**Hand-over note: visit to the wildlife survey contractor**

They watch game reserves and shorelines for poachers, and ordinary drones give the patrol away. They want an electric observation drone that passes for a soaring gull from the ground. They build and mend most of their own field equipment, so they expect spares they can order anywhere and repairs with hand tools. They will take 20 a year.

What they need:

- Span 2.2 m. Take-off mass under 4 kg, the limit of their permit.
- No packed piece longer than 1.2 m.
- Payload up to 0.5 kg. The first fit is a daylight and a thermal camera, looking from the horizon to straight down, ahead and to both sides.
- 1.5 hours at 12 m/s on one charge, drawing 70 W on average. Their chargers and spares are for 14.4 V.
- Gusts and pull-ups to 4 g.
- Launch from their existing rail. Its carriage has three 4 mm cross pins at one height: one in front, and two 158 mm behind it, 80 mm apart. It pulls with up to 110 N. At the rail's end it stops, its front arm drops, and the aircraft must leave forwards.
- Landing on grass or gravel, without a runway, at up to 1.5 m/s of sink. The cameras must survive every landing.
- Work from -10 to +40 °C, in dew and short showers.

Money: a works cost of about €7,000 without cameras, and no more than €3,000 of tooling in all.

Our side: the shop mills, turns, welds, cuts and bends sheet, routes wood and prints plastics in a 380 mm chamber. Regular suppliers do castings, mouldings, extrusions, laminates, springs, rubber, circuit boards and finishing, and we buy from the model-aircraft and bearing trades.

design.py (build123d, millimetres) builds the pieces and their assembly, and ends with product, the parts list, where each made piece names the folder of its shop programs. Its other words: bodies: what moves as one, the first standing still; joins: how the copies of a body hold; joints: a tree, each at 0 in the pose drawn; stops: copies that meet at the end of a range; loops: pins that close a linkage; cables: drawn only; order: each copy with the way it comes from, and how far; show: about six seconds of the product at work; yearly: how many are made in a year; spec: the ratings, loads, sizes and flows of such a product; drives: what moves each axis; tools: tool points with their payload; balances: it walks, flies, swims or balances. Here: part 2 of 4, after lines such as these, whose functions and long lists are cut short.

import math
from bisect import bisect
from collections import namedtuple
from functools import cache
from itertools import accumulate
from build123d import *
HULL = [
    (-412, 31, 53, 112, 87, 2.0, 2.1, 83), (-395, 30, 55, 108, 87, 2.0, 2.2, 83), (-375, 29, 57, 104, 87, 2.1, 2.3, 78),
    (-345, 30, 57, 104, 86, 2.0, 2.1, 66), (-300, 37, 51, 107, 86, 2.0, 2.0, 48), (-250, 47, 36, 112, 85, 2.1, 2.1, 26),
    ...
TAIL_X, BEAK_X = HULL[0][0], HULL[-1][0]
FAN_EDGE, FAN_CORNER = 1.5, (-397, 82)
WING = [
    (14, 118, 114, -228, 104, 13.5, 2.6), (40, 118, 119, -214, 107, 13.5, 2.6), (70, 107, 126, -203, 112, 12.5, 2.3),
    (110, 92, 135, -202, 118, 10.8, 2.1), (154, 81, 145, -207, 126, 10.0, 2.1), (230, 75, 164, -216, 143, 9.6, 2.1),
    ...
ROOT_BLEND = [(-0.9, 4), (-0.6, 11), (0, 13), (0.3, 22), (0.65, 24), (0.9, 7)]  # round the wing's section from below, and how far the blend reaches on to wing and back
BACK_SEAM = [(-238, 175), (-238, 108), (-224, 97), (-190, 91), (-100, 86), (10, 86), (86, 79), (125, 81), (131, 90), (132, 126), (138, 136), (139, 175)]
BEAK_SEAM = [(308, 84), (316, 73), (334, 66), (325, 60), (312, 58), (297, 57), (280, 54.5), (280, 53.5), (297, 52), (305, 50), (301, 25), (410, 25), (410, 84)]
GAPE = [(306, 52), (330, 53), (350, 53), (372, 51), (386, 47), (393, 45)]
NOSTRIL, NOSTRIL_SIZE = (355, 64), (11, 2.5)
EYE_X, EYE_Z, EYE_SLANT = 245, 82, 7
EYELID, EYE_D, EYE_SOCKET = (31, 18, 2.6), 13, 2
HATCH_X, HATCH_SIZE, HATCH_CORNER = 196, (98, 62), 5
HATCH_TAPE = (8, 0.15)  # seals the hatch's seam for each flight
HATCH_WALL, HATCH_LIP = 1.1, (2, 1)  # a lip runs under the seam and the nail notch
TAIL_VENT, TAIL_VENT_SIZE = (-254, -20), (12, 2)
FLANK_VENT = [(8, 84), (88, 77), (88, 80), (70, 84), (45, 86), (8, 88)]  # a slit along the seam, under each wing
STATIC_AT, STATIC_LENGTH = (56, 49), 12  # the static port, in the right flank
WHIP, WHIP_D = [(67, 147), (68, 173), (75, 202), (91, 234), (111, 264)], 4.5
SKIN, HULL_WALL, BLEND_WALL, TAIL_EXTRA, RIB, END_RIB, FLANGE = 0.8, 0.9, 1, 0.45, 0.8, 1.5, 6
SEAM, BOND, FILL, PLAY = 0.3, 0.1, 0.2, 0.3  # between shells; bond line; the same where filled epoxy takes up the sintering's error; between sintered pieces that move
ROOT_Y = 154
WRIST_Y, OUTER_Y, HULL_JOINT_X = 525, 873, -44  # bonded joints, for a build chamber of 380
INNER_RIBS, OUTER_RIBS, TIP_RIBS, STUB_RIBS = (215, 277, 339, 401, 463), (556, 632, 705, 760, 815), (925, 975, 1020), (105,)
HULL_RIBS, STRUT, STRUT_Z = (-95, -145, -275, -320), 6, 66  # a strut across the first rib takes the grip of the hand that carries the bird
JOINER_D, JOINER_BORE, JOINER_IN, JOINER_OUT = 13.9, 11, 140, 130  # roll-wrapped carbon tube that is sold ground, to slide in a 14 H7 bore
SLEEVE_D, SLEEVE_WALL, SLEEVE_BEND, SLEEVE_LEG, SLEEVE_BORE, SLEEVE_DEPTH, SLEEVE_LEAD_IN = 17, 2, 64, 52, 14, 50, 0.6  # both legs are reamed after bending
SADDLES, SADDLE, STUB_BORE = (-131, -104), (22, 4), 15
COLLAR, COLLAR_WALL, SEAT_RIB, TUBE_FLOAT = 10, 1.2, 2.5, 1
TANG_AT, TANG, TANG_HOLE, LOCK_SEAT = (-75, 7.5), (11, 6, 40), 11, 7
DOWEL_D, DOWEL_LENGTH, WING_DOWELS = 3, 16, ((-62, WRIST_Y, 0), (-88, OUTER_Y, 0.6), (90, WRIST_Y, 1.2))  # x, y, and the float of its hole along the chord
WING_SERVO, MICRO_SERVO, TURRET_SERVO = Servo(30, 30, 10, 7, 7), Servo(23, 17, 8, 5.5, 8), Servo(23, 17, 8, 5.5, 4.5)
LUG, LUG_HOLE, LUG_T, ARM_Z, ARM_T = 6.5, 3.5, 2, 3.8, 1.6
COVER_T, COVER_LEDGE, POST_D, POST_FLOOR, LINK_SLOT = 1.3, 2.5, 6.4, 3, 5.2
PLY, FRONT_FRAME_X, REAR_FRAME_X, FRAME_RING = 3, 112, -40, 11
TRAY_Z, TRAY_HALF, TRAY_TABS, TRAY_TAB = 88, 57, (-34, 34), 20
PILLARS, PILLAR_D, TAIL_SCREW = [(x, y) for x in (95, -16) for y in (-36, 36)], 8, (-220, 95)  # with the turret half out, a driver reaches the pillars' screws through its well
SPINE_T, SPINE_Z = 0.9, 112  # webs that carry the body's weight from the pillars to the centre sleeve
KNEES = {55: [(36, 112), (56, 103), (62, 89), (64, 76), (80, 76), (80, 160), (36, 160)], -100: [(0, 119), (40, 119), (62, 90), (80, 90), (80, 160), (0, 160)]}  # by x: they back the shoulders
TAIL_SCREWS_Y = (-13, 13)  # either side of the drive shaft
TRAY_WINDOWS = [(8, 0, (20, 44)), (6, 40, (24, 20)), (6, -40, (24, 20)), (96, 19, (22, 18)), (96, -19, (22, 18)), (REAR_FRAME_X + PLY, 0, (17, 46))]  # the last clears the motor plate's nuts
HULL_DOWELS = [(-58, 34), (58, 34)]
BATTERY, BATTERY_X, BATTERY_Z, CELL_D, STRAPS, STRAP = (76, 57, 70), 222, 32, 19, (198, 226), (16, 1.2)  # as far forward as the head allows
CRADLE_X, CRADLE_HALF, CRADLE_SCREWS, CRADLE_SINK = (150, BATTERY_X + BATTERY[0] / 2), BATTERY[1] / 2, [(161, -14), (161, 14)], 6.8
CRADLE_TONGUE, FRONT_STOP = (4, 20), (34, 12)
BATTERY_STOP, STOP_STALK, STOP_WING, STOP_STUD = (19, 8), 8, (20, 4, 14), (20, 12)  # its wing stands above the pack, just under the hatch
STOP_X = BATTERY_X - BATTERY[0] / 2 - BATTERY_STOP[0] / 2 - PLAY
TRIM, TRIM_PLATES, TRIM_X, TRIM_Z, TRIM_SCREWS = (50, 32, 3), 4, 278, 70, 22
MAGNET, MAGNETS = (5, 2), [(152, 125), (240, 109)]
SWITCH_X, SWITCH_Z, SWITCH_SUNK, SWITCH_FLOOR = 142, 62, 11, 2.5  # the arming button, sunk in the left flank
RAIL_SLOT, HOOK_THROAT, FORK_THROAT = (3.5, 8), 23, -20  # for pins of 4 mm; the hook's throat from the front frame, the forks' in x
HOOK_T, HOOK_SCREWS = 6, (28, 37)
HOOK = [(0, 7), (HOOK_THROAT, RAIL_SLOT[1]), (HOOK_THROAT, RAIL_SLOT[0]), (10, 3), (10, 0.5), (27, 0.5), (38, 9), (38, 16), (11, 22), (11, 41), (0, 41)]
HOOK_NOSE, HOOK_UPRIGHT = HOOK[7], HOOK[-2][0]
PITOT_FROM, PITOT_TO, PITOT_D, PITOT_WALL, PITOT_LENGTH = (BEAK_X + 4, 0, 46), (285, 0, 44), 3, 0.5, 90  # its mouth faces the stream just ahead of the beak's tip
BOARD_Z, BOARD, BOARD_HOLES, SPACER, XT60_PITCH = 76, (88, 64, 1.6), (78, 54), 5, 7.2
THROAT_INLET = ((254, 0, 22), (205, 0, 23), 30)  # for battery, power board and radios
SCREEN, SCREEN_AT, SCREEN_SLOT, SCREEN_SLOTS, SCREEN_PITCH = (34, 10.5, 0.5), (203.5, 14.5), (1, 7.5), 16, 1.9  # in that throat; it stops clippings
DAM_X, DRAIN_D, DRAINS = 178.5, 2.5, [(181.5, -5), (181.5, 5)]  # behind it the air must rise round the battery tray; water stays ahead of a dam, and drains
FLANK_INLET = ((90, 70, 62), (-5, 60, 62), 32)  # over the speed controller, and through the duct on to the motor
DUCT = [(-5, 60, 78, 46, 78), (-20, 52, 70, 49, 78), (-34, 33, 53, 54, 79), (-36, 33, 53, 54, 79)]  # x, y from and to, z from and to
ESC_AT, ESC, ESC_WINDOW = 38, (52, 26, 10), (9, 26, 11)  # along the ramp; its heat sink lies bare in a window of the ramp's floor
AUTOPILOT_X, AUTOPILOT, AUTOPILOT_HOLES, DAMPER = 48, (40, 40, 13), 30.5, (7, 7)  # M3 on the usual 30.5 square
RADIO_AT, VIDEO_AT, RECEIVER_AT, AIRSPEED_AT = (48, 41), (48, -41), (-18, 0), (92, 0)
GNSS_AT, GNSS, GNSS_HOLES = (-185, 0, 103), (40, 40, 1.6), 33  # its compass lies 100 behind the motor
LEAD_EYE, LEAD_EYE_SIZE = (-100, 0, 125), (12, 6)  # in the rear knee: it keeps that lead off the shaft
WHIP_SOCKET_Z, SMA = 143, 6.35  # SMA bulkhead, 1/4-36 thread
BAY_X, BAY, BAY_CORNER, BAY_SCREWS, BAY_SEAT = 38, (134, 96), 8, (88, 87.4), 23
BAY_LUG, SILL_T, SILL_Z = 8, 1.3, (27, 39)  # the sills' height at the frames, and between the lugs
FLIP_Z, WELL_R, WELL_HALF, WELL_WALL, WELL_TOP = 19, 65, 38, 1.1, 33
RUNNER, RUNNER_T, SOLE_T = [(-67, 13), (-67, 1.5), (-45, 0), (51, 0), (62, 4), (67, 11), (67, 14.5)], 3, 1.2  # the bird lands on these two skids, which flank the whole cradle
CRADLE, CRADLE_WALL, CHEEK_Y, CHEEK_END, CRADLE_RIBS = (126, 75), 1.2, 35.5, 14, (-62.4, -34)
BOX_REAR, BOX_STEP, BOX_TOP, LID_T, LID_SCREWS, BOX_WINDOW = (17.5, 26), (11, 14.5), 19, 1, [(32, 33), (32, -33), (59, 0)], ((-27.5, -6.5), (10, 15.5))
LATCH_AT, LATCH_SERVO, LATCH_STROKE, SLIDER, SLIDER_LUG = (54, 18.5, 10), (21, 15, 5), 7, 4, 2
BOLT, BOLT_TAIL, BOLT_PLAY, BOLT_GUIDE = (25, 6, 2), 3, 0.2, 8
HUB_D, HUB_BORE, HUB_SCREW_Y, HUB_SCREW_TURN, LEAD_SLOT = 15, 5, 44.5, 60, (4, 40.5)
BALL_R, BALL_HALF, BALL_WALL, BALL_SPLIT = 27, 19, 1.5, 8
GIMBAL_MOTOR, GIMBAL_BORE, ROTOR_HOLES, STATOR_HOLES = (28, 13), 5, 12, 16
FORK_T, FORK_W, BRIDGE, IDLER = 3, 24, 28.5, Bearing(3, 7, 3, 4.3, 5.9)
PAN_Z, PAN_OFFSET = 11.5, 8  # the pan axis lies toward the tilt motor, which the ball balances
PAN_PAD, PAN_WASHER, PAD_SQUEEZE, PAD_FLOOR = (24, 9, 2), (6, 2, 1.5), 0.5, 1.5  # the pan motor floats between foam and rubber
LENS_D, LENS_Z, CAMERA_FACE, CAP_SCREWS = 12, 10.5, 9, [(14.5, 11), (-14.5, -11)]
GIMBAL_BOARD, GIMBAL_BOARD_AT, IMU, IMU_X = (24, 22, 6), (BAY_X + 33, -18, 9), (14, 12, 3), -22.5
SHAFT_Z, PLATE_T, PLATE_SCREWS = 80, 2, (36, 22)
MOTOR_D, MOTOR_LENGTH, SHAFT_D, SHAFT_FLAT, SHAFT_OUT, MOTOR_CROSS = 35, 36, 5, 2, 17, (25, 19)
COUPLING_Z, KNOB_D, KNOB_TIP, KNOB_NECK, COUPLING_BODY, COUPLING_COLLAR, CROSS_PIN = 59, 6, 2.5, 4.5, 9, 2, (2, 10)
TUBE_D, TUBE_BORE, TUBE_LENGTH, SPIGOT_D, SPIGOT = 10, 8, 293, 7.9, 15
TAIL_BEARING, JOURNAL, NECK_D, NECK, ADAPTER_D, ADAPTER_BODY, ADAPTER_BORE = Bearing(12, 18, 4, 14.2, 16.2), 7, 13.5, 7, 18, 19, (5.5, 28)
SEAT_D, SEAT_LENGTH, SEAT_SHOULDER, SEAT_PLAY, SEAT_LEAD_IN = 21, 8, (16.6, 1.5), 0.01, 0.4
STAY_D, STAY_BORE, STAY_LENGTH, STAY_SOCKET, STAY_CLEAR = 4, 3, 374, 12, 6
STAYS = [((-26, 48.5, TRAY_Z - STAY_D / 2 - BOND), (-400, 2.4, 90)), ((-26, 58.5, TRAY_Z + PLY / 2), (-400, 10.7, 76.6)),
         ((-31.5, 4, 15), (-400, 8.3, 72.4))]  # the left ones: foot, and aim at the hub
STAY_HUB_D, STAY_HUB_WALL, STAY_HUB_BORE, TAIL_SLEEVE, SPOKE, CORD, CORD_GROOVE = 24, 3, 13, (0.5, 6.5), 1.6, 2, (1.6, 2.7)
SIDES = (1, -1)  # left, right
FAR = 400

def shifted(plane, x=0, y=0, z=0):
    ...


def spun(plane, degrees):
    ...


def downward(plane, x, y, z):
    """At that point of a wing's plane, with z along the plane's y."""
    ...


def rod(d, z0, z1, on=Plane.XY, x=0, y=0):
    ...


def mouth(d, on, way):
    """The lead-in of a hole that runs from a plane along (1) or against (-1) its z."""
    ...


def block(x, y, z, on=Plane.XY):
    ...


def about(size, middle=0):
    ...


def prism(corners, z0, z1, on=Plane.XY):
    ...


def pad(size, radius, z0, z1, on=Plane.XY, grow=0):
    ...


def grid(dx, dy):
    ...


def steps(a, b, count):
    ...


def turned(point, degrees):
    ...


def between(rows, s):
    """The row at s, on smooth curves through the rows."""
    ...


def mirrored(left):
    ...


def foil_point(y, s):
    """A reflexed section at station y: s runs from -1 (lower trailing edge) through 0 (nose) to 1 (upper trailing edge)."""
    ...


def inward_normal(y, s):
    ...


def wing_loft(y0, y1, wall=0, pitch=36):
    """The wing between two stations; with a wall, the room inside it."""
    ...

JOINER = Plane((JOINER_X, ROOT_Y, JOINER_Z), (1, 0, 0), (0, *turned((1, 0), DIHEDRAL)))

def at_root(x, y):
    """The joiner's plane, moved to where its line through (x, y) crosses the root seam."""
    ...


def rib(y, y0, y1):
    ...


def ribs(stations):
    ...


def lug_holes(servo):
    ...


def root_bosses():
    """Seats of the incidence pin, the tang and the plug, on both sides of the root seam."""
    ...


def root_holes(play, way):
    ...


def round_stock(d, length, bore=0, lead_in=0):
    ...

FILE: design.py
# ================================================================ the hull's skin
def hull_half(x, wall, count):
    """Points (y, z) of the left half of the section at x, from keel to back; they lie closest at the widest line."""
    half, keel, back, mid, above, below, fan = between(HULL, x)
    if wall:
        wall += TAIL_EXTRA * fan / HULL[0][-1]
        less = [wall * math.hypot(1, (a - b) / 2) for a, b in zip(between(HULL, x + 1), between(HULL, x - 1))]
        half, keel, back, fan = half - less[0], keel + less[1], back - less[2], 0
    points = [(0, keel)]
    for high, full, way in ((mid - keel, below, -1), (back - mid, above, 1)):
        fine = []
        for t in steps(0, 1, 120):
            c, s = abs(math.cos(math.pi / 2 * t * t)), math.sin(math.pi / 2 * t * t)
            r = ((c / half) ** full + (s / high) ** full) ** (-1 / full)
            if fan > FAN_EDGE:
                r = (r ** 3 + math.hypot(c / fan, s / FAN_EDGE) ** -3) ** (1 / 3)
            fine.append((r * c, mid + way * r * s))
        run = [0, *accumulate(math.dist(p, q) for p, q in zip(fine, fine[1:]))]
        quarter = []
        for f in steps(0, 1, count):
            s = run[-1] * (0.7 * (1 - math.cos(f * math.pi / 2)) + 0.3 * f)
            i = min(bisect(run, s), len(run) - 1)
            quarter.append(tuple(p + (q - p) * (s - run[i - 1]) / (run[i] - run[i - 1]) for p, q in zip(fine[i - 1], fine[i])))
        points += quarter[::way][1:]
    return points


def hull_y(x, z):
    half, keel, back, mid, above, below, _ = between(HULL, x)
    high, full = (back - mid, above) if z > mid else (mid - keel, below)
    return half * (1 - (abs(z - mid) / high) ** full) ** (1 / full)


def hull_section(x, wall=0, count=8):
    left = hull_half(x, wall, count)
    points = [Vector(x, y, z) for y, z in left] + [Vector(x, -y, z) for y, z in left[-2::-1]]
    across = Vector(0, left[1][0], 0)
    return Wire([Edge.make_spline(points, [across, across], parameters=list(range(len(points))), scale=False)])


@cache
def hull_loft(*stations, wall=0, count=8):
    return Solid.make_loft([hull_section(x, wall, count) for x in stations])


def front_loft(wall=0):
    return hull_loft(*steps(HULL_JOINT_X, 356, 20), wall=wall)


def rear_loft(wall=0):
    return hull_loft(*steps(TAIL_X, -322, 7), *steps(-304, HULL_JOINT_X, 11), wall=wall, count=12)


def back_loft(wall=0):
    return hull_loft(*steps(-280, 160, 14), wall=wall)


def on_back(point):
    """The nearest point on the upper half of the hull, and the normal there."""
    def size(p):
        half, _, back, mid, above, *_ = between(HULL, p.X)
        return ((abs(p.Y) / half) ** above + (abs(p.Z - mid) / (back - mid)) ** above) ** (1 / above) - 1

    for _ in range(4):
        slope = Vector(*(size(point + Vector(way) / 2) - size(point - Vector(way) / 2) for way in ((1, 0, 0), (0, 1, 0), (0, 0, 1))))
        point -= slope * size(point) / slope.length ** 2
    return point, slope.normalized()


def blend_section(s, wall):
    """Across the crease in which the wing meets the back: a curve that runs out just under both skins, closed inside them."""
    inside, outside, reach = WING[0][0], ROOT_Y / 2, between(ROOT_BLEND, s)[0]
    for _ in range(14):
        y = (inside + outside) / 2
        crease, hull_way = on_back(foil_point(y, s))
        inside, outside = (inside, y) if (foil_point(y, s) - crease).dot(hull_way) > 0 else (y, outside)
    wing_way = -inward_normal(y, s)
    mitre = (wing_way + hull_way) / (1 + wing_way.dot(hull_way))
    foot, foot_way = on_back(crease + (wing_way - hull_way * wing_way.dot(hull_way)).normalized() * reach)
    ends = foil_point(y + reach, s) + inward_normal(y + reach, s) * (wall + PLAY), foot - foot_way * (wall + 2 * PLAY)
    corner = crease - mitre * wall
    inner = corner - (ends[0] + ends[1] - 2 * corner).normalized() * 2.5
    run = corner - ends[1]
    level = run.cross(corner - ends[0]).cross(foot_way).normalized()  # along the back's skin at the foot
    curve = Edge.make_bezier(ends[0], ends[0] + (corner - ends[0]) * 0.6, ends[1] + level * level.dot(run) * 0.55, ends[1])
    return Wire([curve, Edge.make_line(ends[1], inner), Edge.make_line(inner, ends[0])])


def root_blend(wall=0):
    """With a wall, the room inside it, which stops short of the thin trailing edge."""
    stations = steps(ROOT_BLEND[0][0], ROOT_BLEND[-1][0], 30)
    return Solid.make_loft([blend_section(s, wall) for s in (stations[1:-1] if wall else stations)])


def side_view(corners, grow, radius=0):
    """An outline in the side view, grown by so much, right through the hull."""
    with BuildPart() as part:
        with BuildSketch(Plane.XZ):
            Polygon(*corners, align=None)
            if radius:
                fillet(vertices(), radius)
            if grow:
                offset(amount=grow, kind=Kind.INTERSECTION)
        extrude(amount=FAR / 2, both=True)
    return part.part


def back_zone(grow):
    return side_view(BACK_SEAM, grow, 8)


def across(x0, x1):
    return block((x0, x1), about(FAR), (-10, FAR))


def flanges(x0, x1, rings, gaps):
    """The flange under the back shell's seam and the ring ribs, between two stations."""
    with BuildPart() as part:
        add(back_zone(SEAM + 1.4))
        add([*(across(*gap) for gap in gaps), across(-FAR, x0 - 2), across(x1 + 2, FAR)], mode=Mode.SUBTRACT)
        add([across(*ring) for ring in rings])
        add(hull_loft(*steps(x0 - 3, x1 + 3, 7), wall=FLANGE), mode=Mode.SUBTRACT)
    return part.part


def hull_dowels():
    return [Plane((HULL_JOINT_X - 3, y, z), (0, 1, 0), (1, 0, 0)) for y, z in HULL_DOWELS]


def flank_plane(x, z, slant=0):
    """On the hull's left side: x forward along the skin, z out of it."""
    on_skin = lambda dx, dz: Vector(x + dx, hull_y(x + dx, z + dz), z + dz)
    dx, dz = turned((10, 0), -slant)
    forward, up = on_skin(dx, dz) - on_skin(-dx, -dz), on_skin(0, 6) - on_skin(0, -6)
    return Plane(on_skin(0, 0), forward, up.cross(forward))


def eye_plane():
    return flank_plane(EYE_X, EYE_Z, EYE_SLANT)


def other_side(plane, side=-1):
    """The plane for the same piece on that side; the piece is symmetric about its own XZ."""
    flip = lambda v: Vector(v.X, side * v.Y, v.Z)
    return Plane(flip(plane.origin), flip(plane.x_dir), flip(plane.z_dir))


def almond(grow=0):
    length, height = EYELID[0] + 2 * grow, EYELID[1] + 2 * grow
    with BuildSketch() as outline:
        with BuildLine():
            for way in (1, -1):
                ThreePointArc((-length / 2 - 0.7, 0), (0, way * height / 2), (length / 2 + 0.7, 0))
        make_face()
        fillet(vertices(), 3 + grow)
    return outline.sketch


def almond_pad(on, grow, z0, z1):
    return Solid.extrude((on.offset(z0) * almond(grow)).face(), on.z_dir * (z1 - z0))


def ramp_plane(inlet, across):
    """On the floor of an inlet's ramp: x runs aft from its start, y across it, z out of the hull."""
    way = Vector(inlet[1]) - Vector(inlet[0])
    return Plane(inlet[0], way, way.cross(Vector(across)))


def ramp(inlet, plane, wall=0):
    """The hollow of a sunk inlet, which flares toward its throat; with a wall, the body round it."""
    length, half = math.dist(*inlet[:2]), inlet[2] / 2
    side = [(-wall, 0.25 * half + wall), (0.35 * length, 0.45 * half + wall), (0.7 * length, 0.85 * half + wall), (length + wall, half + wall)]
    with BuildPart() as part:
        with BuildSketch(plane.offset(-wall)):
            with BuildLine():
                edges = [Spline(*[(x, way * y) for x, y in side]) for way in SIDES]
                for end in (0, 1):
                    Line(*(edge @ end for edge in edges))
            make_face()
        extrude(amount=24)
        if wall:  # the throat is open
            add(block((length - 1, length + 2), about(2 * half), (0, 30), plane), mode=Mode.SUBTRACT)
    return part.part


def motor_duct():
    """From the throat of the flank inlet, through a window of the rear frame, at the motor."""
    def passage(wall):
        aside = 1.9 * wall  # its side walls lie aslant
        return Solid.make_loft([Wire.make_polygon([(x, y0 - aside, z0 - wall), (x, y1 + aside, z0 - wall), (x, y1 + aside, z1 + wall), (x, y0 - aside, z1 + wall)])
                                for x, y0, y1, z0, z1 in DUCT], ruled=True)
    return passage(HULL_WALL) - passage(0)


THROAT_RAMP, FLANK_RAMP = ramp_plane(THROAT_INLET, (0, 1, 0)), ramp_plane(FLANK_INLET, (0, 0, 1))
STATIC = other_side(flank_plane(*STATIC_AT))
PITOT = Plane(PITOT_FROM, (0, 1, 0), Vector(PITOT_TO) - Vector(PITOT_FROM))
BAY_PLANE, HATCH_PLANE = Plane((BAY_X, 0, 0)), Plane((HATCH_X, 0, 0))
BAY_SCREW_SPOTS = [(BAY_X + x, y) for x, y in grid(*BAY_SCREWS)]
BOARD_SCREW_SPOTS = [(y, BOARD_Z + z) for y, z in grid(*BOARD_HOLES)]
GNSS_SCREW_SPOTS = [(GNSS_AT[0] + x, y) for x, y in grid(GNSS_HOLES, GNSS_HOLES)]
FRONT_FRAME, REAR_FRAME = Plane.YZ.offset(FRONT_FRAME_X), Plane.YZ.offset(REAR_FRAME_X)
MOTOR_PLATE = Plane((REAR_FRAME_X, 0, SHAFT_Z), (0, 1, 0), (-1, 0, 0))  # z points aft
TUBE_Z = COUPLING_Z + COUPLING_BODY
SEAT = MOTOR_PLATE.offset(PLATE_T + TUBE_Z + TUBE_LENGTH + JOURNAL - TAIL_BEARING.wide - SEAT_SHOULDER[1])
ESC_PLANE = Plane(FLANK_RAMP.from_local_coords((ESC_AT, 0, -HULL_WALL - 0.3)), -FLANK_RAMP.x_dir, -FLANK_RAMP.z_dir)
TRIM_PLANE = Plane((TRIM_X, 0, TRIM_Z), (0, 1, 0), (-1, 0, 0))
SWITCH = Plane((SWITCH_X, hull_y(SWITCH_X, SWITCH_Z) - SWITCH_SUNK, SWITCH_Z), (1, 0, 0), (0, 1, 0))
CRADLE_Z = BATTERY_Z - PLY
SCREEN_PLANE = Plane((SCREEN_AT[0], 0, SCREEN_AT[1] + SCREEN[1] / 2), (0, 1, 0), (1, 0, 0))
STAY_PLANES = [other_side(Plane(foot, z_dir=Vector(aim) - Vector(foot)), side) for foot, aim in STAYS for side in SIDES]  # z runs aft
EDGE_STAYS, KEEL_STAYS = STAY_PLANES[2:4], STAY_PLANES[4:]  # the first two lie under the tray


def hose_way():
    return rod(8, 58, 120, PITOT)


def stay_at(stay, x):
    return stay.offset((x - stay.origin.X) / stay.z_dir.X).origin


def stay_slot(stay, x):
    """(y, z) across the hull at x: the stay's foot goes in along x, and is bonded there."""
    foot, entry = (Vector(p.Y, p.Z) for p in (stay.origin, stay_at(stay, x)))
    with BuildSketch() as slot:
        SlotCenterPoint((foot + entry) / 2, foot, STAY_D + 2 * BOND)
    return slot.sketch


def stay_socket(stay):
    """Ahead of the rear frame; its roof follows the stay."""
    floor = stay.origin.X + 2 * PLAY
    return Solid.make_loft([Plane.YZ.offset(at) * stay_slot(stay, x).wire() for at, x in ((REAR_FRAME_X, REAR_FRAME_X), (floor, stay.origin.X - PLAY))], ruled=True)


def hatch_band(inside, outside, depth):
    """A frame along the hatch's seam, between two depths under the skin."""
    with BuildPart() as band:
        add(hatch_zone(outside))
        add(hatch_zone(inside), mode=Mode.SUBTRACT)
        add(front_loft(depth[0]), mode=Mode.INTERSECT)
        add(front_loft(depth[1]), mode=Mode.SUBTRACT)
    return band.part


def hatch_zone(grow):
    return pad(HATCH_SIZE, HATCH_CORNER, 100, 150, HATCH_PLANE, grow)


def keel_web(a, b, top):
    a, b = Vector(a), Vector(b)
    return block((0, (b - a).length), about(1.2), (0, top), Plane(a, b - a, (0, 0, 1)))


def magnet_pocket(x, z0, z1):
    return rod(MAGNET[0] + BOND, z0, z1, x=x)

# ================================================================ hull pieces
@cache
def make_front_hull():
    eyes = [other_side(eye_plane(), side) for side in SIDES]
    frame_gaps = [about(PLY + 0.4, x + PLY / 2) for x in (FRONT_FRAME_X, REAR_FRAME_X)]
    rings = [(HULL_JOINT_X - 2, REAR_FRAME_X), (FRONT_FRAME_X + PLY, FRONT_FRAME_X + PLY + END_RIB)]
    hook = Plane((FRONT_FRAME_X + PLY, 0, 0))
    # a collar round the camera bay; four lugs take the landing from its skids, and two sills carry it to the frames
    lugs_ = [block(about(BAY_LUG, x), sorted(math.copysign(v, y) for v in (WELL_HALF + WELL_WALL + 0.5, 70)), (0, BAY_SEAT + 7)) for x, y in BAY_SCREW_SPOTS]
    (rear_x, front_x), (end_z, top_z), sill_y = (frame_gaps[1][1], frame_gaps[0][0]), SILL_Z, BAY[1] / 2 + PLAY
    sill = [(rear_x, 0), (front_x, 0), (front_x, end_z), *((x, top_z) for x in about(BAY_SCREWS[0], BAY_X)[::-1]), (rear_x, end_z)]
    bay_rim = [pad(BAY, BAY_CORNER, -5, BAY_SEAT - 2, BAY_PLANE, PLAY + SILL_T), *lugs_,
               *(prism(sill, *sorted((side * sill_y, side * (sill_y + SILL_T))), Plane.XZ) for side in SIDES)]
    bay = [pad(BAY, BAY_CORNER, -6, BAY_SEAT, BAY_PLANE, PLAY), *(rod(4, BAY_SEAT - 1, BAY_SEAT + 8, x=x, y=y) for x, y in BAY_SCREW_SPOTS)]
    with BuildPart() as hatch_rim:
        add(hatch_zone(SEAM + 1.3))
        add(block(about(FAR), about(FAR), (-50, 0), Plane((HATCH_X, 0, 113), z_dir=(0.21, 0, 1), x_dir=(1, 0, -0.21))), mode=Mode.SUBTRACT)
    ledges = [block(about(13, x + math.copysign(2.2, x - HATCH_X)), about(22), (z - 3.2, z)) for x, z in MAGNETS]
    with BuildPart() as lip:
        add(hatch_band(-HATCH_LIP[0], SEAM + 0.6, (HATCH_WALL + FILL, HATCH_WALL + FILL + HATCH_LIP[1])))
        add([rod(MAGNET[0] + 3 + 2 * PLAY, z, 150, x=x) for x, z in MAGNETS], mode=Mode.SUBTRACT)
    with BuildPart() as hatch:
        add(hatch_zone(SEAM))
        add(ledges, mode=Mode.SUBTRACT)
        add([magnet_pocket(x, z - MAGNET[1], z + 1) for x, z in MAGNETS])
    (tongue, tongue_wide), stop_x, hook_end = CRADLE_TONGUE, CRADLE_X[1] + PLAY, FRONT_FRAME_X + PLY + HOOK_NOSE[0]
    front_stop = [block((stop_x, stop_x + tongue), about(FRONT_STOP[0]), (0, BATTERY_Z + FRONT_STOP[1])), block((stop_x - 5, stop_x + 1), about(26), (0, CRADLE_Z))]
    # the hook pulls on the front wall of its box, which webs tie to the battery's posts
    keel = [block((FRONT_FRAME_X + PLY, hook_end + 3), about(HOOK_T + 4), (0, HOOK_NOSE[1] + 1)), rod(9, 0, CRADLE_Z, x=STOP_X),
            *(keel_web(end, post, top) for post in CRADLE_SCREWS for end, top in (((hook_end + 1.5, 0), HOOK_NOSE[1]), ((STOP_X, 0), CRADLE_Z - 3)))]
    inlets = [(THROAT_INLET, THROAT_RAMP), (FLANK_INLET, FLANK_RAMP)]
    cooling = [*(ramp(*inlet, HULL_WALL) for inlet in inlets), motor_duct(), block(about(ESC[0] - 2), about(ESC[1] - 2), (-HULL_WALL, 0), ESC_PLANE)]
    trap = [block(about(SCREEN[0] + 3), (-FAR, SCREEN[1] / 2), (-1.3, SCREEN[2] + 0.7), SCREEN_PLANE), block(about(HULL_WALL, DAM_X), about(FAR), (0, CRADLE_Z - 0.5))]
    screen_seat = [block(about(SCREEN[0] + 2 * FILL), (-SCREEN[1] / 2, SCREEN[1]), (-FILL, SCREEN[2] + BOND), SCREEN_PLANE),
                   block(about(THROAT_INLET[2] - 0.4), about(SCREEN_SLOT[1]), (-2, 2), SCREEN_PLANE), *(rod(DRAIN_D, 0, 16, x=x, y=y) for x, y in DRAINS)]
    stay_foot = block((rear_x, BAY_X - BAY[0] / 2 - 1), about(17), (0, BAY_SEAT - 2.5))
    trim_posts = [post for y in about(TRIM_SCREWS) for post in (rod(9, -45, 0, TRIM_PLANE, y), block(about(1.6, y), (0, 15), (-45, -3), TRIM_PLANE))]
    bosses = [*front_stop, *keel, *cooling, *trap, stay_foot, *trim_posts, *(rod(8, 0, CRADLE_Z, x=x, y=y) for x, y in CRADLE_SCREWS), *(rod(10, -6, 7, dowel) for dowel in hull_dowels()),
              *(almond_pad(eye, 1.4, -EYE_SOCKET - 1.2, 3) for eye in eyes), side_view(BEAK_SEAM, 1.6), rod(18, 0, 20, SWITCH), rod(PITOT_D + 3, -5, 2, STATIC)]
    holes = [*(rod(4, CRADLE_Z - 7, CRADLE_Z + 1, x=x, y=y) for x, y in (*CRADLE_SCREWS, (STOP_X, 0))), *(rod(DOWEL_D + FILL, 0, 6.2, dowel) for dowel in hull_dowels()),
             *(almond_pad(eye, BOND, -EYE_SOCKET, 4) for eye in eyes), block((-PLAY, HOOK_NOSE[0] + BOND), about(HOOK_T + 2 * PLAY), (-2, 20), hook), hose_way(),
             rod(7.2, -1, 5, SWITCH), rod(15.5, SWITCH_FLOOR, 20, SWITCH), rod(PITOT_D + BOND, -6, 3, STATIC),
             *(ramp(*inlet) for inlet in inlets), pad(ESC_WINDOW[1:], 3, -2, 1, shifted(ESC_PLANE, -ESC_WINDOW[0])),
             block((stop_x - 1, stop_x + tongue + 1), about(tongue_wide + 2 * PLAY), (CRADLE_Z, BATTERY_Z + PLAY)), *(rod(4, -12.5, 1, TRIM_PLANE, y) for y in about(TRIM_SCREWS))]
    with BuildPart() as room:
        add(front_loft(HULL_WALL))
        add([flanges(HULL_JOINT_X, 142, rings, frame_gaps), *bay_rim, hatch_rim.part, *ledges, *bosses], mode=Mode.SUBTRACT)
    with BuildPart() as hull:
        add(front_loft())
        add(room.part, mode=Mode.SUBTRACT)
        add([back_zone(SEAM), side_view(BEAK_SEAM, BOND), *bay, hatch.part, *holes], mode=Mode.SUBTRACT)
        add([*screen_seat, *map(stay_socket, KEEL_STAYS)], mode=Mode.SUBTRACT)
        add(lip.part)
    return hull.part


@cache
def make_rear_hull():
    rings = [(HULL_JOINT_X - END_RIB, HULL_JOINT_X + 2), *(about(1, x) for x in HULL_RIBS)]
    (screw_x, screw_z), (corner_x, corner_y) = TAIL_SCREW, FAN_CORNER
    bar = block(about(11, screw_x), about(FAR), (screw_z - 4.5, screw_z))
    groove_d = STAY_HUB_D + 2 * CORD_GROOVE[0]
    spider = [rod(groove_d + 2, *TAIL_SLEEVE, SEAT), *(block(about(SPOKE), (-40, 0), TAIL_SLEEVE, spun(SEAT, turn)) for turn in (0, 120, 240))]
    bridges = [block(about(1, x), about(28), (0, stay_at(KEEL_STAYS[0], x).Z + STAY_CLEAR - 0.5)) for x in HULL_RIBS[2:]]  # these ribs close over the keel stays
    bosses = [block(about(STRUT, HULL_RIBS[0]), about(FAR), about(STRUT, STRUT_Z)), *bridges, *(rod(10, -2, 4, dowel) for dowel in hull_dowels())]
    holes = [*(rod(DOWEL_D + FILL, -0.3, 4, dowel) for dowel in hull_dowels()), *(rod(STAY_CLEAR, 0, STAY_LENGTH - 30, stay) for stay in STAY_PLANES),
             rod(STAY_HUB_D + 2 * PLAY, -1, SEAT_LENGTH + 1, SEAT), mouth(STAY_HUB_D + 2 * PLAY, SEAT.offset(TAIL_SLEEVE[0]), 1), rod(groove_d, *about(CORD_GROOVE[1], sum(TAIL_SLEEVE) / 2), SEAT),
             *(hole for y in TAIL_SCREWS_Y for hole in (rod(3.4, screw_z - 6, screw_z + 1, x=screw_x, y=y), rod(7, 0, 50, x=screw_x, y=y))),
             pad(TAIL_VENT_SIZE, 0.9, 100, 120, Plane((*TAIL_VENT, 0), (1, 1, 0), (0, 0, 1)))]
    with BuildPart() as fan_corners:
        with BuildSketch():
            with Locations((TAIL_X, 0)):
                Rectangle(70, FAR)
            with BuildSketch(mode=Mode.SUBTRACT):
                Polygon((TAIL_X - 10, 0), (corner_x, -corner_y), (TAIL_X + 36, -corner_y - 4), (TAIL_X + 36, corner_y + 4), (corner_x, corner_y), align=None)
                fillet(vertices().filter_by_position(Axis.X, corner_x - 1, corner_x + 1), 9)
        extrude(amount=FAR)
    with BuildPart() as room:
        add(rear_loft(HULL_WALL))
        add([flanges(HULL_RIBS[-1] - 2, HULL_JOINT_X, rings, []), bar, *spider, *bosses], mode=Mode.SUBTRACT)
    with BuildPart() as hull:
        add(rear_loft())
        add(room.part, mode=Mode.SUBTRACT)
        add([back_zone(SEAM), fan_corners.part, *holes], mode=Mode.SUBTRACT)
    return hull.part


@cache
def make_back_shell():
    tray_top, (screw_x, screw_z), tang = TRAY_Z + PLY, TAIL_SCREW, at_root(*TANG_AT)
    lock, eye = downward(tang, 0, 0, -TANG_HOLE), Plane(LEAD_EYE, (0, 1, 0), (1, 0, 0))
    with BuildPart() as stub_room:
        add([wing_loft(WING[0][0] + 2, ROOT_Y + 1, SKIN, 20), root_blend(BLEND_WALL)])
        add([rib(ROOT_Y, ROOT_Y - END_RIB, ROOT_Y + 2), *ribs(STUB_RIBS), block(about(1.2), about(80), (-86, 10), JOINER), rod(STUB_BORE + 2 * SKIN, -88, 10, JOINER), *root_bosses()], mode=Mode.SUBTRACT)
    # the stub only guides the joiner, on a short land at the seam; the centre sleeve is bonded with both wings plugged in, and so lies true to them
    stub_holes = [rod(JOINER_D + 0.4, -COLLAR - 1, 10, JOINER), rod(STUB_BORE, -95, -COLLAR, JOINER), *root_holes(PLAY, -1), rod(4.5, -8, 20, lock), rod(8.2, LOCK_SEAT, 25, lock)]
    with BuildPart() as saddle:
        for z in SADDLES:
            add(block(about(SADDLE[0]), (-50, 3), about(SADDLE[1], z), JOINER))
        add([block(about(SPINE_T), (-50, 0), (-142, -84), JOINER), block((PILLARS[-1][0], PILLARS[0][0]), about(SPINE_T, PILLARS[-1][1]), (SPINE_Z, 160))])
        add([rod(SLEEVE_D + 2 * FILL, -150, -80, JOINER), block(about(SLEEVE_D + 2 * FILL), (0, 20), (-150, -80), JOINER)], mode=Mode.SUBTRACT)
    feet = [rod(8, screw_z, screw_z + 5, x=screw_x, y=y) for y in TAIL_SCREWS_Y]
    bosses = [saddle.part, mirrored(saddle.part), *(rod(PILLAR_D, tray_top, 160, x=x, y=y) for x, y in PILLARS), *(rod(8, screw_z, 130, x=screw_x, y=y) for y in TAIL_SCREWS_Y),
              *(rod(5.5, GNSS_AT[2] + GNSS[2], 160, x=x, y=y) for x, y in GNSS_SCREW_SPOTS), rod(13, WHIP_SOCKET_Z - 6, 160, x=WHIP[0][0]),
              *(prism([(side * y, z) for y, z in knee], *about(SPINE_T, x), Plane.YZ) for x, knee in KNEES.items() for side in SIDES)]
    holes = [*(rod(4, tray_top - 1, tray_top + 30, x=x, y=y) for x, y in PILLARS), *(rod(4, screw_z - 1, screw_z + 8, x=screw_x, y=y) for y in TAIL_SCREWS_Y),
             *(rod(1.7, GNSS_AT[2], GNSS_AT[2] + 7.5, x=x, y=y) for x, y in GNSS_SCREW_SPOTS),
             rod(9 + BOND, WHIP_SOCKET_Z - 7, WHIP_SOCKET_Z, x=WHIP[0][0]), rod(SMA + PLAY, WHIP_SOCKET_Z - 1, 160, x=WHIP[0][0]), pad(LEAD_EYE_SIZE, 2, -2, 2, eye),
             side_view(FLANK_VENT, 0)]
    with BuildPart() as room:
        add(back_loft(HULL_WALL))
        add(bosses, mode=Mode.SUBTRACT)
    with BuildPart() as stub:
        add([wing_loft(WING[0][0], ROOT_Y, 0, 20), root_blend()])
    with BuildPart() as stub_cut:
        add(stub_room.part)
        add(bosses, mode=Mode.SUBTRACT)
    with BuildPart() as shell:
        add(back_loft())
        add(back_zone(0), mode=Mode.INTERSECT)
        add([stub.part, mirrored(stub.part)])
        add(room.part, mode=Mode.SUBTRACT)
        add([stub_cut.part, mirrored(stub_cut.part)], mode=Mode.SUBTRACT)
        add(feet)  # they reach below the seam
        add([*stub_holes, *map(mirrored, stub_holes), *holes], mode=Mode.SUBTRACT)
    return shell.part


@cache
def make_head_hatch():
    with BuildPart() as room:
        add(front_loft(HATCH_WALL))
        add([rod(MAGNET[0] + 3, z, 150, x=x) for x, z in MAGNETS], mode=Mode.SUBTRACT)
    with BuildPart() as hatch:
        add(hatch_zone(0))
        add(front_loft(), mode=Mode.INTERSECT)
        add([room.part, *(magnet_pocket(x, z - 1, z + MAGNET[1]) for x, z in MAGNETS)], mode=Mode.SUBTRACT)
        add(pad((4, 9), 1.5, 100, 150, Plane((HATCH_X - HATCH_SIZE[0] / 2, 14, 0))), mode=Mode.SUBTRACT)  # nail notch
    return hatch.part


def make_hatch_tape():
    wide, thick = HATCH_TAPE
    return hatch_band(*about(wide), (-BOND / 2 - thick, -BOND / 2))


def make_inlet_screen():
    with BuildPart() as screen:
        with BuildSketch():
            Rectangle(*SCREEN[:2])
            with GridLocations(SCREEN_PITCH, 0, SCREEN_SLOTS, 1):
                Rectangle(*SCREEN_SLOT, mode=Mode.SUBTRACT)
        extrude(amount=SCREEN[2])
    return screen.part


@cache
def make_beak():
    with BuildPart() as gape:
        with BuildLine() as line:
            Spline(*[(x, hull_y(x, z) + 0.2, z) for x, z in GAPE])
        with BuildSketch(Plane(line.line @ 0, z_dir=line.line % 0)):
            Circle(0.8)
        sweep()
    with BuildPart() as beak:
        add(hull_loft(*steps(276, 384, 12), 390, 394, 397, 399, BEAK_X))
        add(side_view(BEAK_SEAM, 0), mode=Mode.INTERSECT)
        add([hull_loft(*steps(338, 376, 3), wall=2), hose_way(), gape.part, mirrored(gape.part), rod(PITOT_D + BOND, 0, 70, PITOT)], mode=Mode.SUBTRACT)
        with BuildSketch(Plane.XZ):  # nostrils
            with Locations(NOSTRIL):
                SlotOverall(*NOSTRIL_SIZE)
        extrude(amount=20, both=True, mode=Mode.SUBTRACT)
    return beak.part


def make_eyelid():
    with BuildPart() as lid:
        with BuildSketch():
            add(almond())
            Circle(EYE_D / 2 + BOND, mode=Mode.SUBTRACT)
        extrude(amount=EYELID[2])
        fillet(faces().sort_by(Axis.Z)[-1].outer_wire().edges(), 1)
    return lid.part


# ================================================================ frames and trays
def frame_outline(x, inset):
    """The hull's section in arcs, y across and z up."""
    points = [(p.Y, p.Z) for p in hull_section(x, inset).edge().positions(steps(0, 1, 32))]
    with BuildSketch() as outline:
        with BuildLine():
            for k in range(0, len(points) - 1, 2):
                ThreePointArc(*points[k:k + 3])
        make_face()
    return outline.sketch


def ring_frame(x, solid, holes):
    """A ring with a bar for the tray's tabs; solid: further panels (y, z, width, height); holes: sketches cut from it."""
    with BuildSketch() as windows:
        add(frame_outline(x, HULL_WALL + FRAME_RING))
        for y, z, width, height in [(0, TRAY_Z + PLY / 2, FAR, 17), *solid]:
            with Locations((y, z)):
                Rectangle(width, height, mode=Mode.SUBTRACT)
    with BuildPart() as frame:
        with BuildSketch():
            add(frame_outline(x, HULL_WALL + 0.35))
            add([windows.sketch, *holes], mode=Mode.SUBTRACT)
            with Locations([(y, TRAY_Z + PLY / 2) for y in TRAY_TABS]):
                Rectangle(TRAY_TAB + 0.2, PLY + 0.2, mode=Mode.SUBTRACT)
        extrude(amount=PLY)
    return frame.part


def make_front_frame():
    with BuildSketch() as holes:
        with Locations([*BOARD_SCREW_SPOTS, *((0, z) for z in HOOK_SCREWS)]):
            Circle(3.4 / 2)
    wide, high = BOARD_HOLES
    return ring_frame(FRONT_FRAME_X + PLY, [*((y, BOARD_Z, 11, FAR) for y in about(wide)), (0, BOARD_Z - high / 2, wide, 10), (0, 23, 18, 46)], [holes.sketch])


def make_rear_frame():
    with BuildSketch() as holes:
        with Locations((0, SHAFT_Z)):
            with GridLocations(*PLATE_SCREWS, 2, 2):
                Circle(3.4 / 2)
            with Locations(MOTOR_HOLES):  # room for the heads of the motor's screws
                Circle(7 / 2)
        with Locations((0, LEAD_EYE[2] + 15)):  # the ring is open at the top, so that the navigation lead lifts with the back
            Rectangle(30, 30)
        add([stay_slot(stay, REAR_FRAME_X) for stay in STAY_PLANES])
    return ring_frame(REAR_FRAME_X, [(0, SHAFT_Z, PLATE_SCREWS[0] + 12, PLATE_SCREWS[1] + 12), (0, STAYS[-1][0][2], 22, 16)], [holes.sketch])


def make_avionics_tray():
    length, middle = FRONT_FRAME_X - REAR_FRAME_X - PLY, (FRONT_FRAME_X + REAR_FRAME_X + PLY) / 2
    with BuildPart() as tray:
        with BuildSketch():
            with Locations((middle, 0)):
                Rectangle(length, 2 * TRAY_HALF)
            with Locations([(middle, y) for y in TRAY_TABS]):
                Rectangle(length + 2 * PLY, TRAY_TAB)
            with Locations(PILLARS):
                Circle(3.6 / 2, mode=Mode.SUBTRACT)
            with Locations((AUTOPILOT_X, 0)):
                RectangleRounded(20, 20, 5, mode=Mode.SUBTRACT)
                with GridLocations(AUTOPILOT_HOLES, AUTOPILOT_HOLES, 2, 2):
                    Circle(3.4 / 2, mode=Mode.SUBTRACT)
            with Locations(AIRSPEED_AT):  # for the pitot and static hoses
                SlotOverall(14, 7, mode=Mode.SUBTRACT)
            for x, y, size in TRAY_WINDOWS:
                with Locations((x, y)):
                    RectangleRounded(*size, 5, mode=Mode.SUBTRACT)
            for stay in EDGE_STAYS:  # they are bonded along the rear corners
                with Locations(Pos(stay.origin.X, stay.origin.Y) * Rot(0, 0, math.degrees(math.atan2(stay.z_dir.Y, stay.z_dir.X))) * Pos(-PLAY, 0)):
                    Rectangle(2 * STAY_SOCKET, STAY_D + BOND, align=(Align.MIN, Align.CENTER), mode=Mode.SUBTRACT)
        extrude(amount=PLY)
    return tray.part


def make_battery_tray():
    rear, front = CRADLE_X
    with BuildPart() as tray:
        with BuildSketch():
            Polygon((rear, -CRADLE_HALF), (front - 22, -CRADLE_HALF), (front, -15), (front, 15), (front - 22, CRADLE_HALF), (rear, CRADLE_HALF), align=None)
            fillet(vertices(), 4)
            with Locations((front, 0)):  # held down in the slot of the front stop
                RectangleRounded(2 * CRADLE_TONGUE[0], CRADLE_TONGUE[1], 2)
            with Locations((sum(STRAPS) / 2, 0)):
                RectangleRounded(56, 30, 6, mode=Mode.SUBTRACT)
            with Locations((STOP_X, 0)):
                Circle(3.4 / 2, mode=Mode.SUBTRACT)
        extrude(amount=PLY)
        with Locations([(x, y, PLY) for x, y in CRADLE_SCREWS]):
            CounterSinkHole(3.4 / 2, CRADLE_SINK / 2, counter_sink_angle=90)
    return tray.part


def make_battery_stop():
    """Keeps the battery from sliding aft on the launch rail. It screws out by its wing, with the stud that is bonded in its foot."""
    with BuildPart() as stop:
        with BuildSketch():
            Circle(BATTERY_STOP[0] / 2)
        extrude(amount=BATTERY_STOP[1])
        with BuildSketch():
            Circle(STOP_STALK / 2)
        extrude(amount=BATTERY[2] + 6)
        with BuildSketch(Plane.YZ):
            with Locations((0, BATTERY[2] + 3 + STOP_WING[2] / 2)):
                RectangleRounded(STOP_WING[0], STOP_WING[2], 4)
        extrude(amount=STOP_WING[1] / 2, both=True)
        with Locations(Plane.XY.reverse()):
            Hole((3 + FILL) / 2, STOP_STUD[1])
    return stop.part


def make_trim_plate():
    with BuildPart() as plate:
        with BuildSketch():
            RectangleRounded(*TRIM[:2], 11)
            with GridLocations(TRIM_SCREWS, 0, 2, 1):
                Circle(3.4 / 2, mode=Mode.SUBTRACT)
        extrude(amount=TRIM[2])
    return plate.part


def make_launch_hook():
    with BuildPart() as hook:
        with BuildSketch():
            Polygon(*HOOK[::-1], align=None)
            fillet(vertices().filter_by_position(Axis.X, 1, FAR), 1.1)
        extrude(amount=HOOK_T)
        with Locations([Plane((0, z, HOOK_T / 2), z_dir=(-1, 0, 0)) for z in HOOK_SCREWS]):
            Hole(3 / 2, HOOK_UPRIGHT + 1)  # M3
    return hook.part


# ================================================================ camera module
FLIP = Plane((BAY_X, 0, FLIP_Z), (1, 0, 0), (0, 1, 0))  # the cradle's axis: x forward, y down
HUBS = [other_side(spun(FLIP, -90).offset(CHEEK_Y), side) for side in SIDES]  # x up, z outward
HUB_SCREW_SEAT = HUB_D / 2 + 2.5
TURRET_SERVO_PLANE = FLIP.offset(CHEEK_Y + FILL + ARM_T / 2 - ARM_Z)  # the servo rides in the cradle, its arm stands in the left hub
TURRET_LUGS = [downward(TURRET_SERVO_PLANE, x, 0, -TURRET_SERVO.height / 2) for x in lug_holes(TURRET_SERVO)]
PAN_SCREW_SPOTS = [(x, 0) for x in about(STATOR_HOLES, BAY_X)]
PAD_Z = PAN_Z - PAN_PAD[2] + PAD_SQUEEZE
LATCHES = [Plane((BAY_X + LATCH_AT[0], side * LATCH_AT[1], LATCH_AT[2]), (0, side, 0), (0, 0, 1)) for side in SIDES]  # under each latch's servo, x outward
BOLT_Z = LATCH_SERVO[2] + PLAY


def bay_loft(wall=0):
    return hull_loft(*steps(*about(BAY[0] + 8, BAY_X), 4), wall=wall)


def hub_screw(hub, way):
    """In a hub's plane, on its axis: z points out along the screw that locks it."""
    return Plane(hub.offset(HUB_SCREW_Y - CHEEK_Y).origin, hub.z_dir, spun(hub, way * HUB_SCREW_TURN).x_dir)


def lead_slot(hub):
    """The module's lead leaves the hub upward."""
    return block((0, HUB_D), about(LEAD_SLOT[0]), (LEAD_SLOT[1] - CHEEK_Y, HUB_D), hub)


def by_bolt(latch, y0, y1, grow):
    """A block round that latch's bolt, between two distances from the bird's middle."""
    return block((y0 - LATCH_AT[1], y1 - LATCH_AT[1]), about(BOLT[1] + 2 * grow), (BOLT_Z - grow, BOLT_Z + BOLT[2] + grow), latch)


def keeper_slot(latch):
    """With a lead-in for the bolt; it is open at its far end, so that dirt is pushed through."""
    x, z = WELL_HALF - LATCH_AT[1], BOLT_Z + BOLT[2] / 2
    flare = [(x + dx, z + way * (BOLT[2] / 2 + BOLT_PLAY + dz)) for dx, dz, way in ((-1, 1.6, -1), (1, -0.4, -1), (1, -0.4, 1), (-1, 1.6, 1))]
    return [by_bolt(latch, WELL_HALF - 1, WELL_HALF + LATCH_STROKE, BOLT_PLAY), prism(flare, *about(BOLT[1] + 1.5), Plane(latch.origin, latch.x_dir, -latch.y_dir))]


def skid(side):
    """A blade on a sole, with the fork for the launch carriage in its heel."""
    sole = RUNNER[1:-1]
    with BuildPart() as part:
        add(prism([(x, FLIP_Z - z) for x, z in RUNNER], *sorted((side * WELL_HALF, side * (WELL_HALF + RUNNER_T))), FLIP))
        add(prism([*((x, FLIP_Z - z) for x, z in sole), *((x - SOLE_T * (x > 0), FLIP_Z - z - SOLE_T) for x, z in sole[::-1])], *sorted((side * WELL_HALF, side * BAY[1] / 2)), FLIP))
        add(block((-FAR, FORK_THROAT), about(FAR), RAIL_SLOT), mode=Mode.SUBTRACT)
    return part.part


def make_payload_housing():
    """A piece of the belly with two skids, and between them the well in which the cradle turns."""
    screws = [hub_screw(hub, side) for hub, side in zip(HUBS, SIDES)]
    bosses = [boss for x, y in BAY_SCREW_SPOTS for boss in (rod(8.4, -5, BAY_SEAT, x=x, y=y), block(about(6, x), sorted((y, y / 2)), (-5, BAY_SEAT)))]
    bosses += [by_bolt(latch, WELL_HALF, WELL_HALF + LATCH_STROKE - 0.5, 4) for latch in LATCHES]  # the keepers, against the front screws' bosses
    with BuildPart() as room:
        add(bay_loft(HULL_WALL))
        add([rod(2 * (WELL_R + WELL_WALL), *about(2 * (WELL_HALF + WELL_WALL)), FLIP), *bosses], mode=Mode.SUBTRACT)
    with BuildPart() as well:
        add(rod(2 * WELL_R, *about(2 * WELL_HALF), FLIP))
        for side in SIDES:  # the ground presses the shut cradle on these two stops
            add(block((-WELL_R - 1, -WELL_R + 8), about(10, side * WELL_HALF), (CHEEK_END, CHEEK_END + 4), BAY_PLANE), mode=Mode.SUBTRACT)
    holes = [*(rod(d, -6, z, x=x, y=y) for x, y in BAY_SCREW_SPOTS for d, z in ((3.4, BAY_SEAT + 1), (6.2, BAY_SEAT - 5))),
             rod(HUB_D + FILL, *about(FAR), FLIP), lead_slot(HUBS[1]), *(rod(2.5, 0, HUB_D, screw) for screw in screws)]
    with BuildPart() as housing:
        add(bay_loft())
        add(room.part, mode=Mode.SUBTRACT)
        add([skid(side) for side in SIDES])
        add([*(rod(HUB_D + 4, 0, HUB_D, hub) for hub in HUBS), *(rod(5.6, 0, HUB_SCREW_SEAT, screw) for screw in screws)])
        add(pad(BAY, BAY_CORNER, -4, WELL_TOP, BAY_PLANE), mode=Mode.INTERSECT)
        add([well.part, *holes, *(slot for latch in LATCHES for slot in keeper_slot(latch))], mode=Mode.SUBTRACT)
    return housing.part


def box_plan(inset):
    """The cradle's box from above; its rear wall steps round the turret's servo."""
    (near, far), front, half = (x + inset for x in BOX_REAR), CRADLE[0] / 2 - inset, CRADLE[1] / 2 - inset
    return [(near, -half), (front, -half), (front, half), (far, half), (far, BOX_STEP[1] - inset / 2), (near, BOX_STEP[0] - inset / 2)]

def make_turret_cradle():
    """The panel that shuts the well, with a cheek at each side that runs on a hub."""
    end, ring = CRADLE[0] / 2 + 1, HUB_D + 4.5
    cheek = [(-end, FLIP_Z), (end, FLIP_Z), (end, FLIP_Z - CHEEK_END), (end - 9, FLIP_Z - CHEEK_END), (0, -5), (9 - end, FLIP_Z - CHEEK_END), (-end, FLIP_Z - CHEEK_END)]
    cheeks = [part for side in SIDES for part in (prism(cheek, *sorted((side * (CRADLE[1] / 2 - CRADLE_WALL), side * WELL_HALF)), FLIP), rod(ring, *sorted((side * CHEEK_Y, side * WELL_HALF)), FLIP))]
    bosses = [*(block(about(CRADLE_WALL + 0.2, BAY_X + x), about(FAR), (0, CHEEK_END - 2)) for x in CRADLE_RIBS), rod(PAN_PAD[0] + 1, 0, PAD_Z, BAY_PLANE),
              *(rod(POST_D - 1, LUG_T / 2, FLIP_Z, lug) for lug in TURRET_LUGS),
              *(block(about(4, GIMBAL_BOARD_AT[0] + x), about(GIMBAL_BOARD[1] - 2, GIMBAL_BOARD_AT[1]), (0, GIMBAL_BOARD_AT[2])) for x in about(GIMBAL_BOARD[0] - 8))]
    holes = [rod(HUB_D + PLAY, *about(FAR), FLIP), *(rod(1.7, 0, LUG_T / 2 + 5.5, lug) for lug in TURRET_LUGS),
             *(by_bolt(latch, LATCH_AT[1], WELL_HALF, BOLT_PLAY) for latch in LATCHES), *(rod(1.7, BOX_TOP - 6.2, BOX_TOP + 1, BAY_PLANE, x, y) for x, y in LID_SCREWS),
             block((BOX_REAR[0] - 1, BOX_REAR[0] + CRADLE_WALL + 1), *BOX_WINDOW, BAY_PLANE), prism(box_plan(-PLAY), BOX_TOP, WELL_TOP, BAY_PLANE),
             *(rod(d, 0, z, spun(Plane((x, y, 0)), 90)) for x, y in PAN_SCREW_SPOTS for d, z in ((3, PAN_Z), (PAN_WASHER[0] + 0.4, PAD_Z - PAD_FLOOR)))]
    guide_from = CRADLE[1] / 2 - BOLT_GUIDE - LATCH_AT[1]
    with BuildPart() as box:
        add(prism(box_plan(0), 0, BOX_TOP, BAY_PLANE))
        add(prism(box_plan(CRADLE_WALL), 0, BOX_TOP, BAY_PLANE), mode=Mode.SUBTRACT)
        add([rod(POST_D - 1, 0, BOX_TOP, BAY_PLANE, x, y) for x, y in LID_SCREWS])
        for latch in LATCHES:  # the bolt's guide, and two pads for its servo
            add(block((guide_from, guide_from + BOLT_GUIDE), about(BOLT[1] + 4), (-LATCH_AT[2], BOX_TOP - LATCH_AT[2]), latch))
            add([block(about(4, x), about(LATCH_SERVO[1] - 2), (-LATCH_AT[2], 0), latch) for x in about(LATCH_SERVO[0] - 7)])
    with BuildPart() as room:
        add(bay_loft(CRADLE_WALL))
        add([*cheeks, *bosses, box.part], mode=Mode.SUBTRACT)
        add(block(about(GIMBAL_BORE + 1), (-PAN_PAD[0] / 2 - 1, GIMBAL_BORE / 2 + 0.5), (PAD_Z - 3.2, PAN_Z), BAY_PLANE))  # the leads' way under the pan motor
    with BuildPart() as cradle:
        add(bay_loft())
        add(room.part, mode=Mode.SUBTRACT)
        add(block(about(CRADLE[0]), about(CRADLE[1]), (0, WELL_TOP), BAY_PLANE), mode=Mode.INTERSECT)
        add(holes, mode=Mode.SUBTRACT)
    return cradle.part


def make_cradle_lid():
    with BuildPart() as lid:
        with BuildSketch():
            Polygon(*box_plan(0), align=None)
            with Locations(LID_SCREWS):
                Circle(2.5 / 2, mode=Mode.SUBTRACT)
        extrude(amount=LID_T)
    return lid.part


def make_latch_bolt():
    """Shot along x by the slider's lug, which stands in its notch at the origin."""
    length, width, thick = BOLT
    with BuildPart() as bolt:
        with BuildSketch():
            with Locations((length / 2 - BOLT_TAIL, 0)):
                Rectangle(length, width)
            fillet(vertices().group_by(Axis.X)[-1], 1.5)
            with Locations((0, width / 2)):
                Rectangle(SLIDER_LUG + 2 * BOND, width + SLIDER_LUG + 2 * BOND, mode=Mode.SUBTRACT)
        extrude(amount=thick)
    return bolt.part


def make_turret_hub():
    """One of the cradle's two journals: the left one holds the servo's arm, the right one passes the lead."""
    with BuildPart() as hub:
        add(round_stock(HUB_D, BAY[1] / 2 - CHEEK_Y, HUB_BORE, 0.4))
        with BuildSketch():
            Circle(3)
            SlotCenterPoint((-TURRET_SERVO.arm / 2, 0), (0, 0), 3.8 + BOND)
        extrude(amount=ARM_T + 2 * FILL, mode=Mode.SUBTRACT)
        add([lead_slot(Plane.XY), *(rod(1.7, 0, HUB_D, hub_screw(Plane.XY, way)) for way in SIDES)], mode=Mode.SUBTRACT)
    return hub.part


def make_pan_pad():
    outside, inside, thick = PAN_PAD
    with BuildPart() as ring:
        add(round_stock(outside, thick, inside))
        with Locations([(x, 0, thick) for x in about(STATOR_HOLES)]):
            Hole(2.4 / 2)
    return ring.part


def make_gimbal_fork():
    """About the ball's centre: the tilt motor's arm on the left, the idler's on the right."""
    left, right = BALL_HALF + GIMBAL_MOTOR[1], -BALL_HALF - 1
    with BuildPart() as fork:
        for y, thick in ((left + FORK_T, FORK_T), (right, IDLER.wide + 1)):
            with BuildSketch(Plane.XZ.offset(-y)):
                Circle(FORK_W / 2)
                Rectangle(FORK_W, BRIDGE + FORK_T, align=(Align.CENTER, Align.MIN))
            extrude(amount=thick)
        with BuildSketch(Plane.XY.offset(BRIDGE)):
            with Locations((0, (left + right) / 2)):
                Rectangle(FORK_W, left - right)
            with Locations((0, PAN_OFFSET)):
                SlotCenterPoint((0, 3), (0, 0), GIMBAL_BORE + 1, mode=Mode.SUBTRACT)
                with GridLocations(ROTOR_HOLES, 0, 2, 1):
                    Circle(2.4 / 2, mode=Mode.SUBTRACT)
        extrude(amount=FORK_T)
        with BuildSketch(Plane.XZ.offset(-left)):
            Circle(GIMBAL_BORE / 2 + 0.5)
            with GridLocations(STATOR_HOLES, 0, 2, 1):
                Circle(2.4 / 2)
            with Locations((0, 19)):  # the ball's leads pass to the outside here
                SlotOverall(14, 5, rotation=90)
        extrude(amount=-FORK_T, mode=Mode.SUBTRACT)
        with Locations(Plane((0, right, 0), z_dir=(0, 1, 0))):
            Hole(IDLER.d / 2, IDLER.wide + 1)  # H7 for the 683 bearing, which is bonded; the motor locates the ball
    return fork.part


def ball(x0, x1, inside, holes):
    """The part of the camera ball between two planes; inside: its bosses."""
    with BuildPart() as room:
        Sphere(BALL_R - BALL_WALL, rotation=(90, 0, 90))
        add(block(about(FAR), about(2 * (BALL_HALF - 2)), about(FAR)), mode=Mode.INTERSECT)
        add(inside, mode=Mode.SUBTRACT)
    with BuildPart() as shell:
        Sphere(BALL_R, rotation=(90, 0, 90))
        add(block((x0, x1), about(2 * BALL_HALF), about(FAR)), mode=Mode.INTERSECT)
        add([room.part, *holes], mode=Mode.SUBTRACT)
    return shell.part


def make_camera_ball():
    sideways = Plane((0, 0, 0), (0, 0, 1), (0, 1, 0))
    inside = [rod(7, -BALL_HALF, -BALL_HALF + 5, sideways), block((-BALL_R, IMU_X), about(IMU[1]), about(IMU[0])), *(rod(5.4, 1, BALL_SPLIT + 1, Plane.YZ, y, z) for y, z in CAP_SCREWS)]
    holes = [rod(4, -BALL_HALF - 1, 0, sideways), rod(GIMBAL_BORE, 0, BALL_HALF + 1, sideways), *(rod(1.7, 2, BALL_SPLIT + 1, Plane.YZ, y, z) for y, z in CAP_SCREWS)]
    for z in about(ROTOR_HOLES):  # the rotor's screws, and the way to them
        holes += [rod(2.4, 0, BALL_HALF + 1, sideways, z), rod(4.4, -BALL_HALF - 1, 0, sideways, z)]
    return ball(-FAR, BALL_SPLIT, inside, holes)


def make_camera_cap():
    inside = [*(rod(LENS_D + 2.4, CAMERA_FACE, BALL_R, Plane.YZ, 0, z) for z in about(2 * LENS_Z)), *(rod(6.4, BALL_SPLIT - 1, BALL_R, Plane.YZ, y, z) for y, z in CAP_SCREWS)]
    holes = [rod(LENS_D + 2 * BOND, 0, BALL_R + 1, Plane.YZ, 0, z) for z in about(2 * LENS_Z)]
    holes += [rod(d, x, BALL_R + 1, Plane.YZ, y, z) for y, z in CAP_SCREWS for d, x in ((2.5, 0), (4.6, BALL_SPLIT + 4))]
    return ball(BALL_SPLIT, FAR, inside, holes)


def make_camera(side, deep):
    """Looks along z; its front face is at z = 0."""
    with BuildPart() as camera:
        with BuildSketch():
            RectangleRounded(side, side, 2)
        extrude(amount=-deep)
        with BuildSketch():
            Circle(LENS_D / 2)
        extrude(amount=11)
        with Locations((0, 0, 11)):
            Hole(LENS_D / 2 - 1.5, 1)
    return camera.part


def make_gimbal_stator():
    d, _ = GIMBAL_MOTOR
    with BuildPart() as stator:
        add([rod(d, 0, 4), rod(d - 6, 4, 9.4)])
        add([rod(GIMBAL_BORE + 2.05, 0, 10), *(rod(2, 0, 4.5, y=y) for y in about(STATOR_HOLES))], mode=Mode.SUBTRACT)
    return stator.part


def make_gimbal_rotor():
    d, high = GIMBAL_MOTOR
    with BuildPart() as rotor:
        add(rod(d, 4.3, high))
        add([rod(d - 5.6, 4, 9.5), *(rod(2, 9, high, x=x) for x in about(ROTOR_HOLES))], mode=Mode.SUBTRACT)
        add(rod(GIMBAL_BORE + 2, 0.5, 10))
        add(rod(GIMBAL_BORE, 0, high), mode=Mode.SUBTRACT)
    return rotor.part


def make_bearing_ring(size, outer):
    with BuildPart() as ring:
        add(round_stock(size.d, size.wide, size.inner + 0.1) if outer else round_stock(size.inner, size.wide, size.bore))
        if outer:  # its shields lie back
            add([rod(size.shield, 0, 0.2), rod(size.shield, size.wide - 0.2, size.wide)], mode=Mode.SUBTRACT)
    return ring.part


# ================================================================ propeller drive; z runs aft along the shaft
MOTOR_HOLES = [(x, 0) for x in about(MOTOR_CROSS[0])] + [(0, y) for y in about(MOTOR_CROSS[1])]  # M3 on the usual 19 x 25 cross


def make_motor_plate():
    with BuildPart() as plate:
        with BuildSketch():
            RectangleRounded(PLATE_SCREWS[0] + 8, PLATE_SCREWS[1] + 8, 4)
            Circle(4.5, mode=Mode.SUBTRACT)
            with Locations(MOTOR_HOLES):
                Circle(3.4 / 2, mode=Mode.SUBTRACT)
            with GridLocations(*PLATE_SCREWS, 2, 2):
                Circle(3.4 / 2, mode=Mode.SUBTRACT)
        extrude(amount=PLATE_T)
    return plate.part


def make_motor_stator():
    with BuildPart() as stator:
        add([rod(MOTOR_D, 0, 6), rod(13, 6, MOTOR_LENGTH - 4.1)])
        with BuildSketch(Plane.XY.offset(9)):
            Circle(MOTOR_D / 2 - 3.3)
            with PolarLocations(12.5, 12):
                Rectangle(7, 1.6, mode=Mode.SUBTRACT)
        extrude(amount=20)
        add([rod(SHAFT_D + 0.04, 0, MOTOR_LENGTH), *(rod(3, 0, 5.5, x=x, y=y) for x, y in MOTOR_HOLES)], mode=Mode.SUBTRACT)
    return stator.part
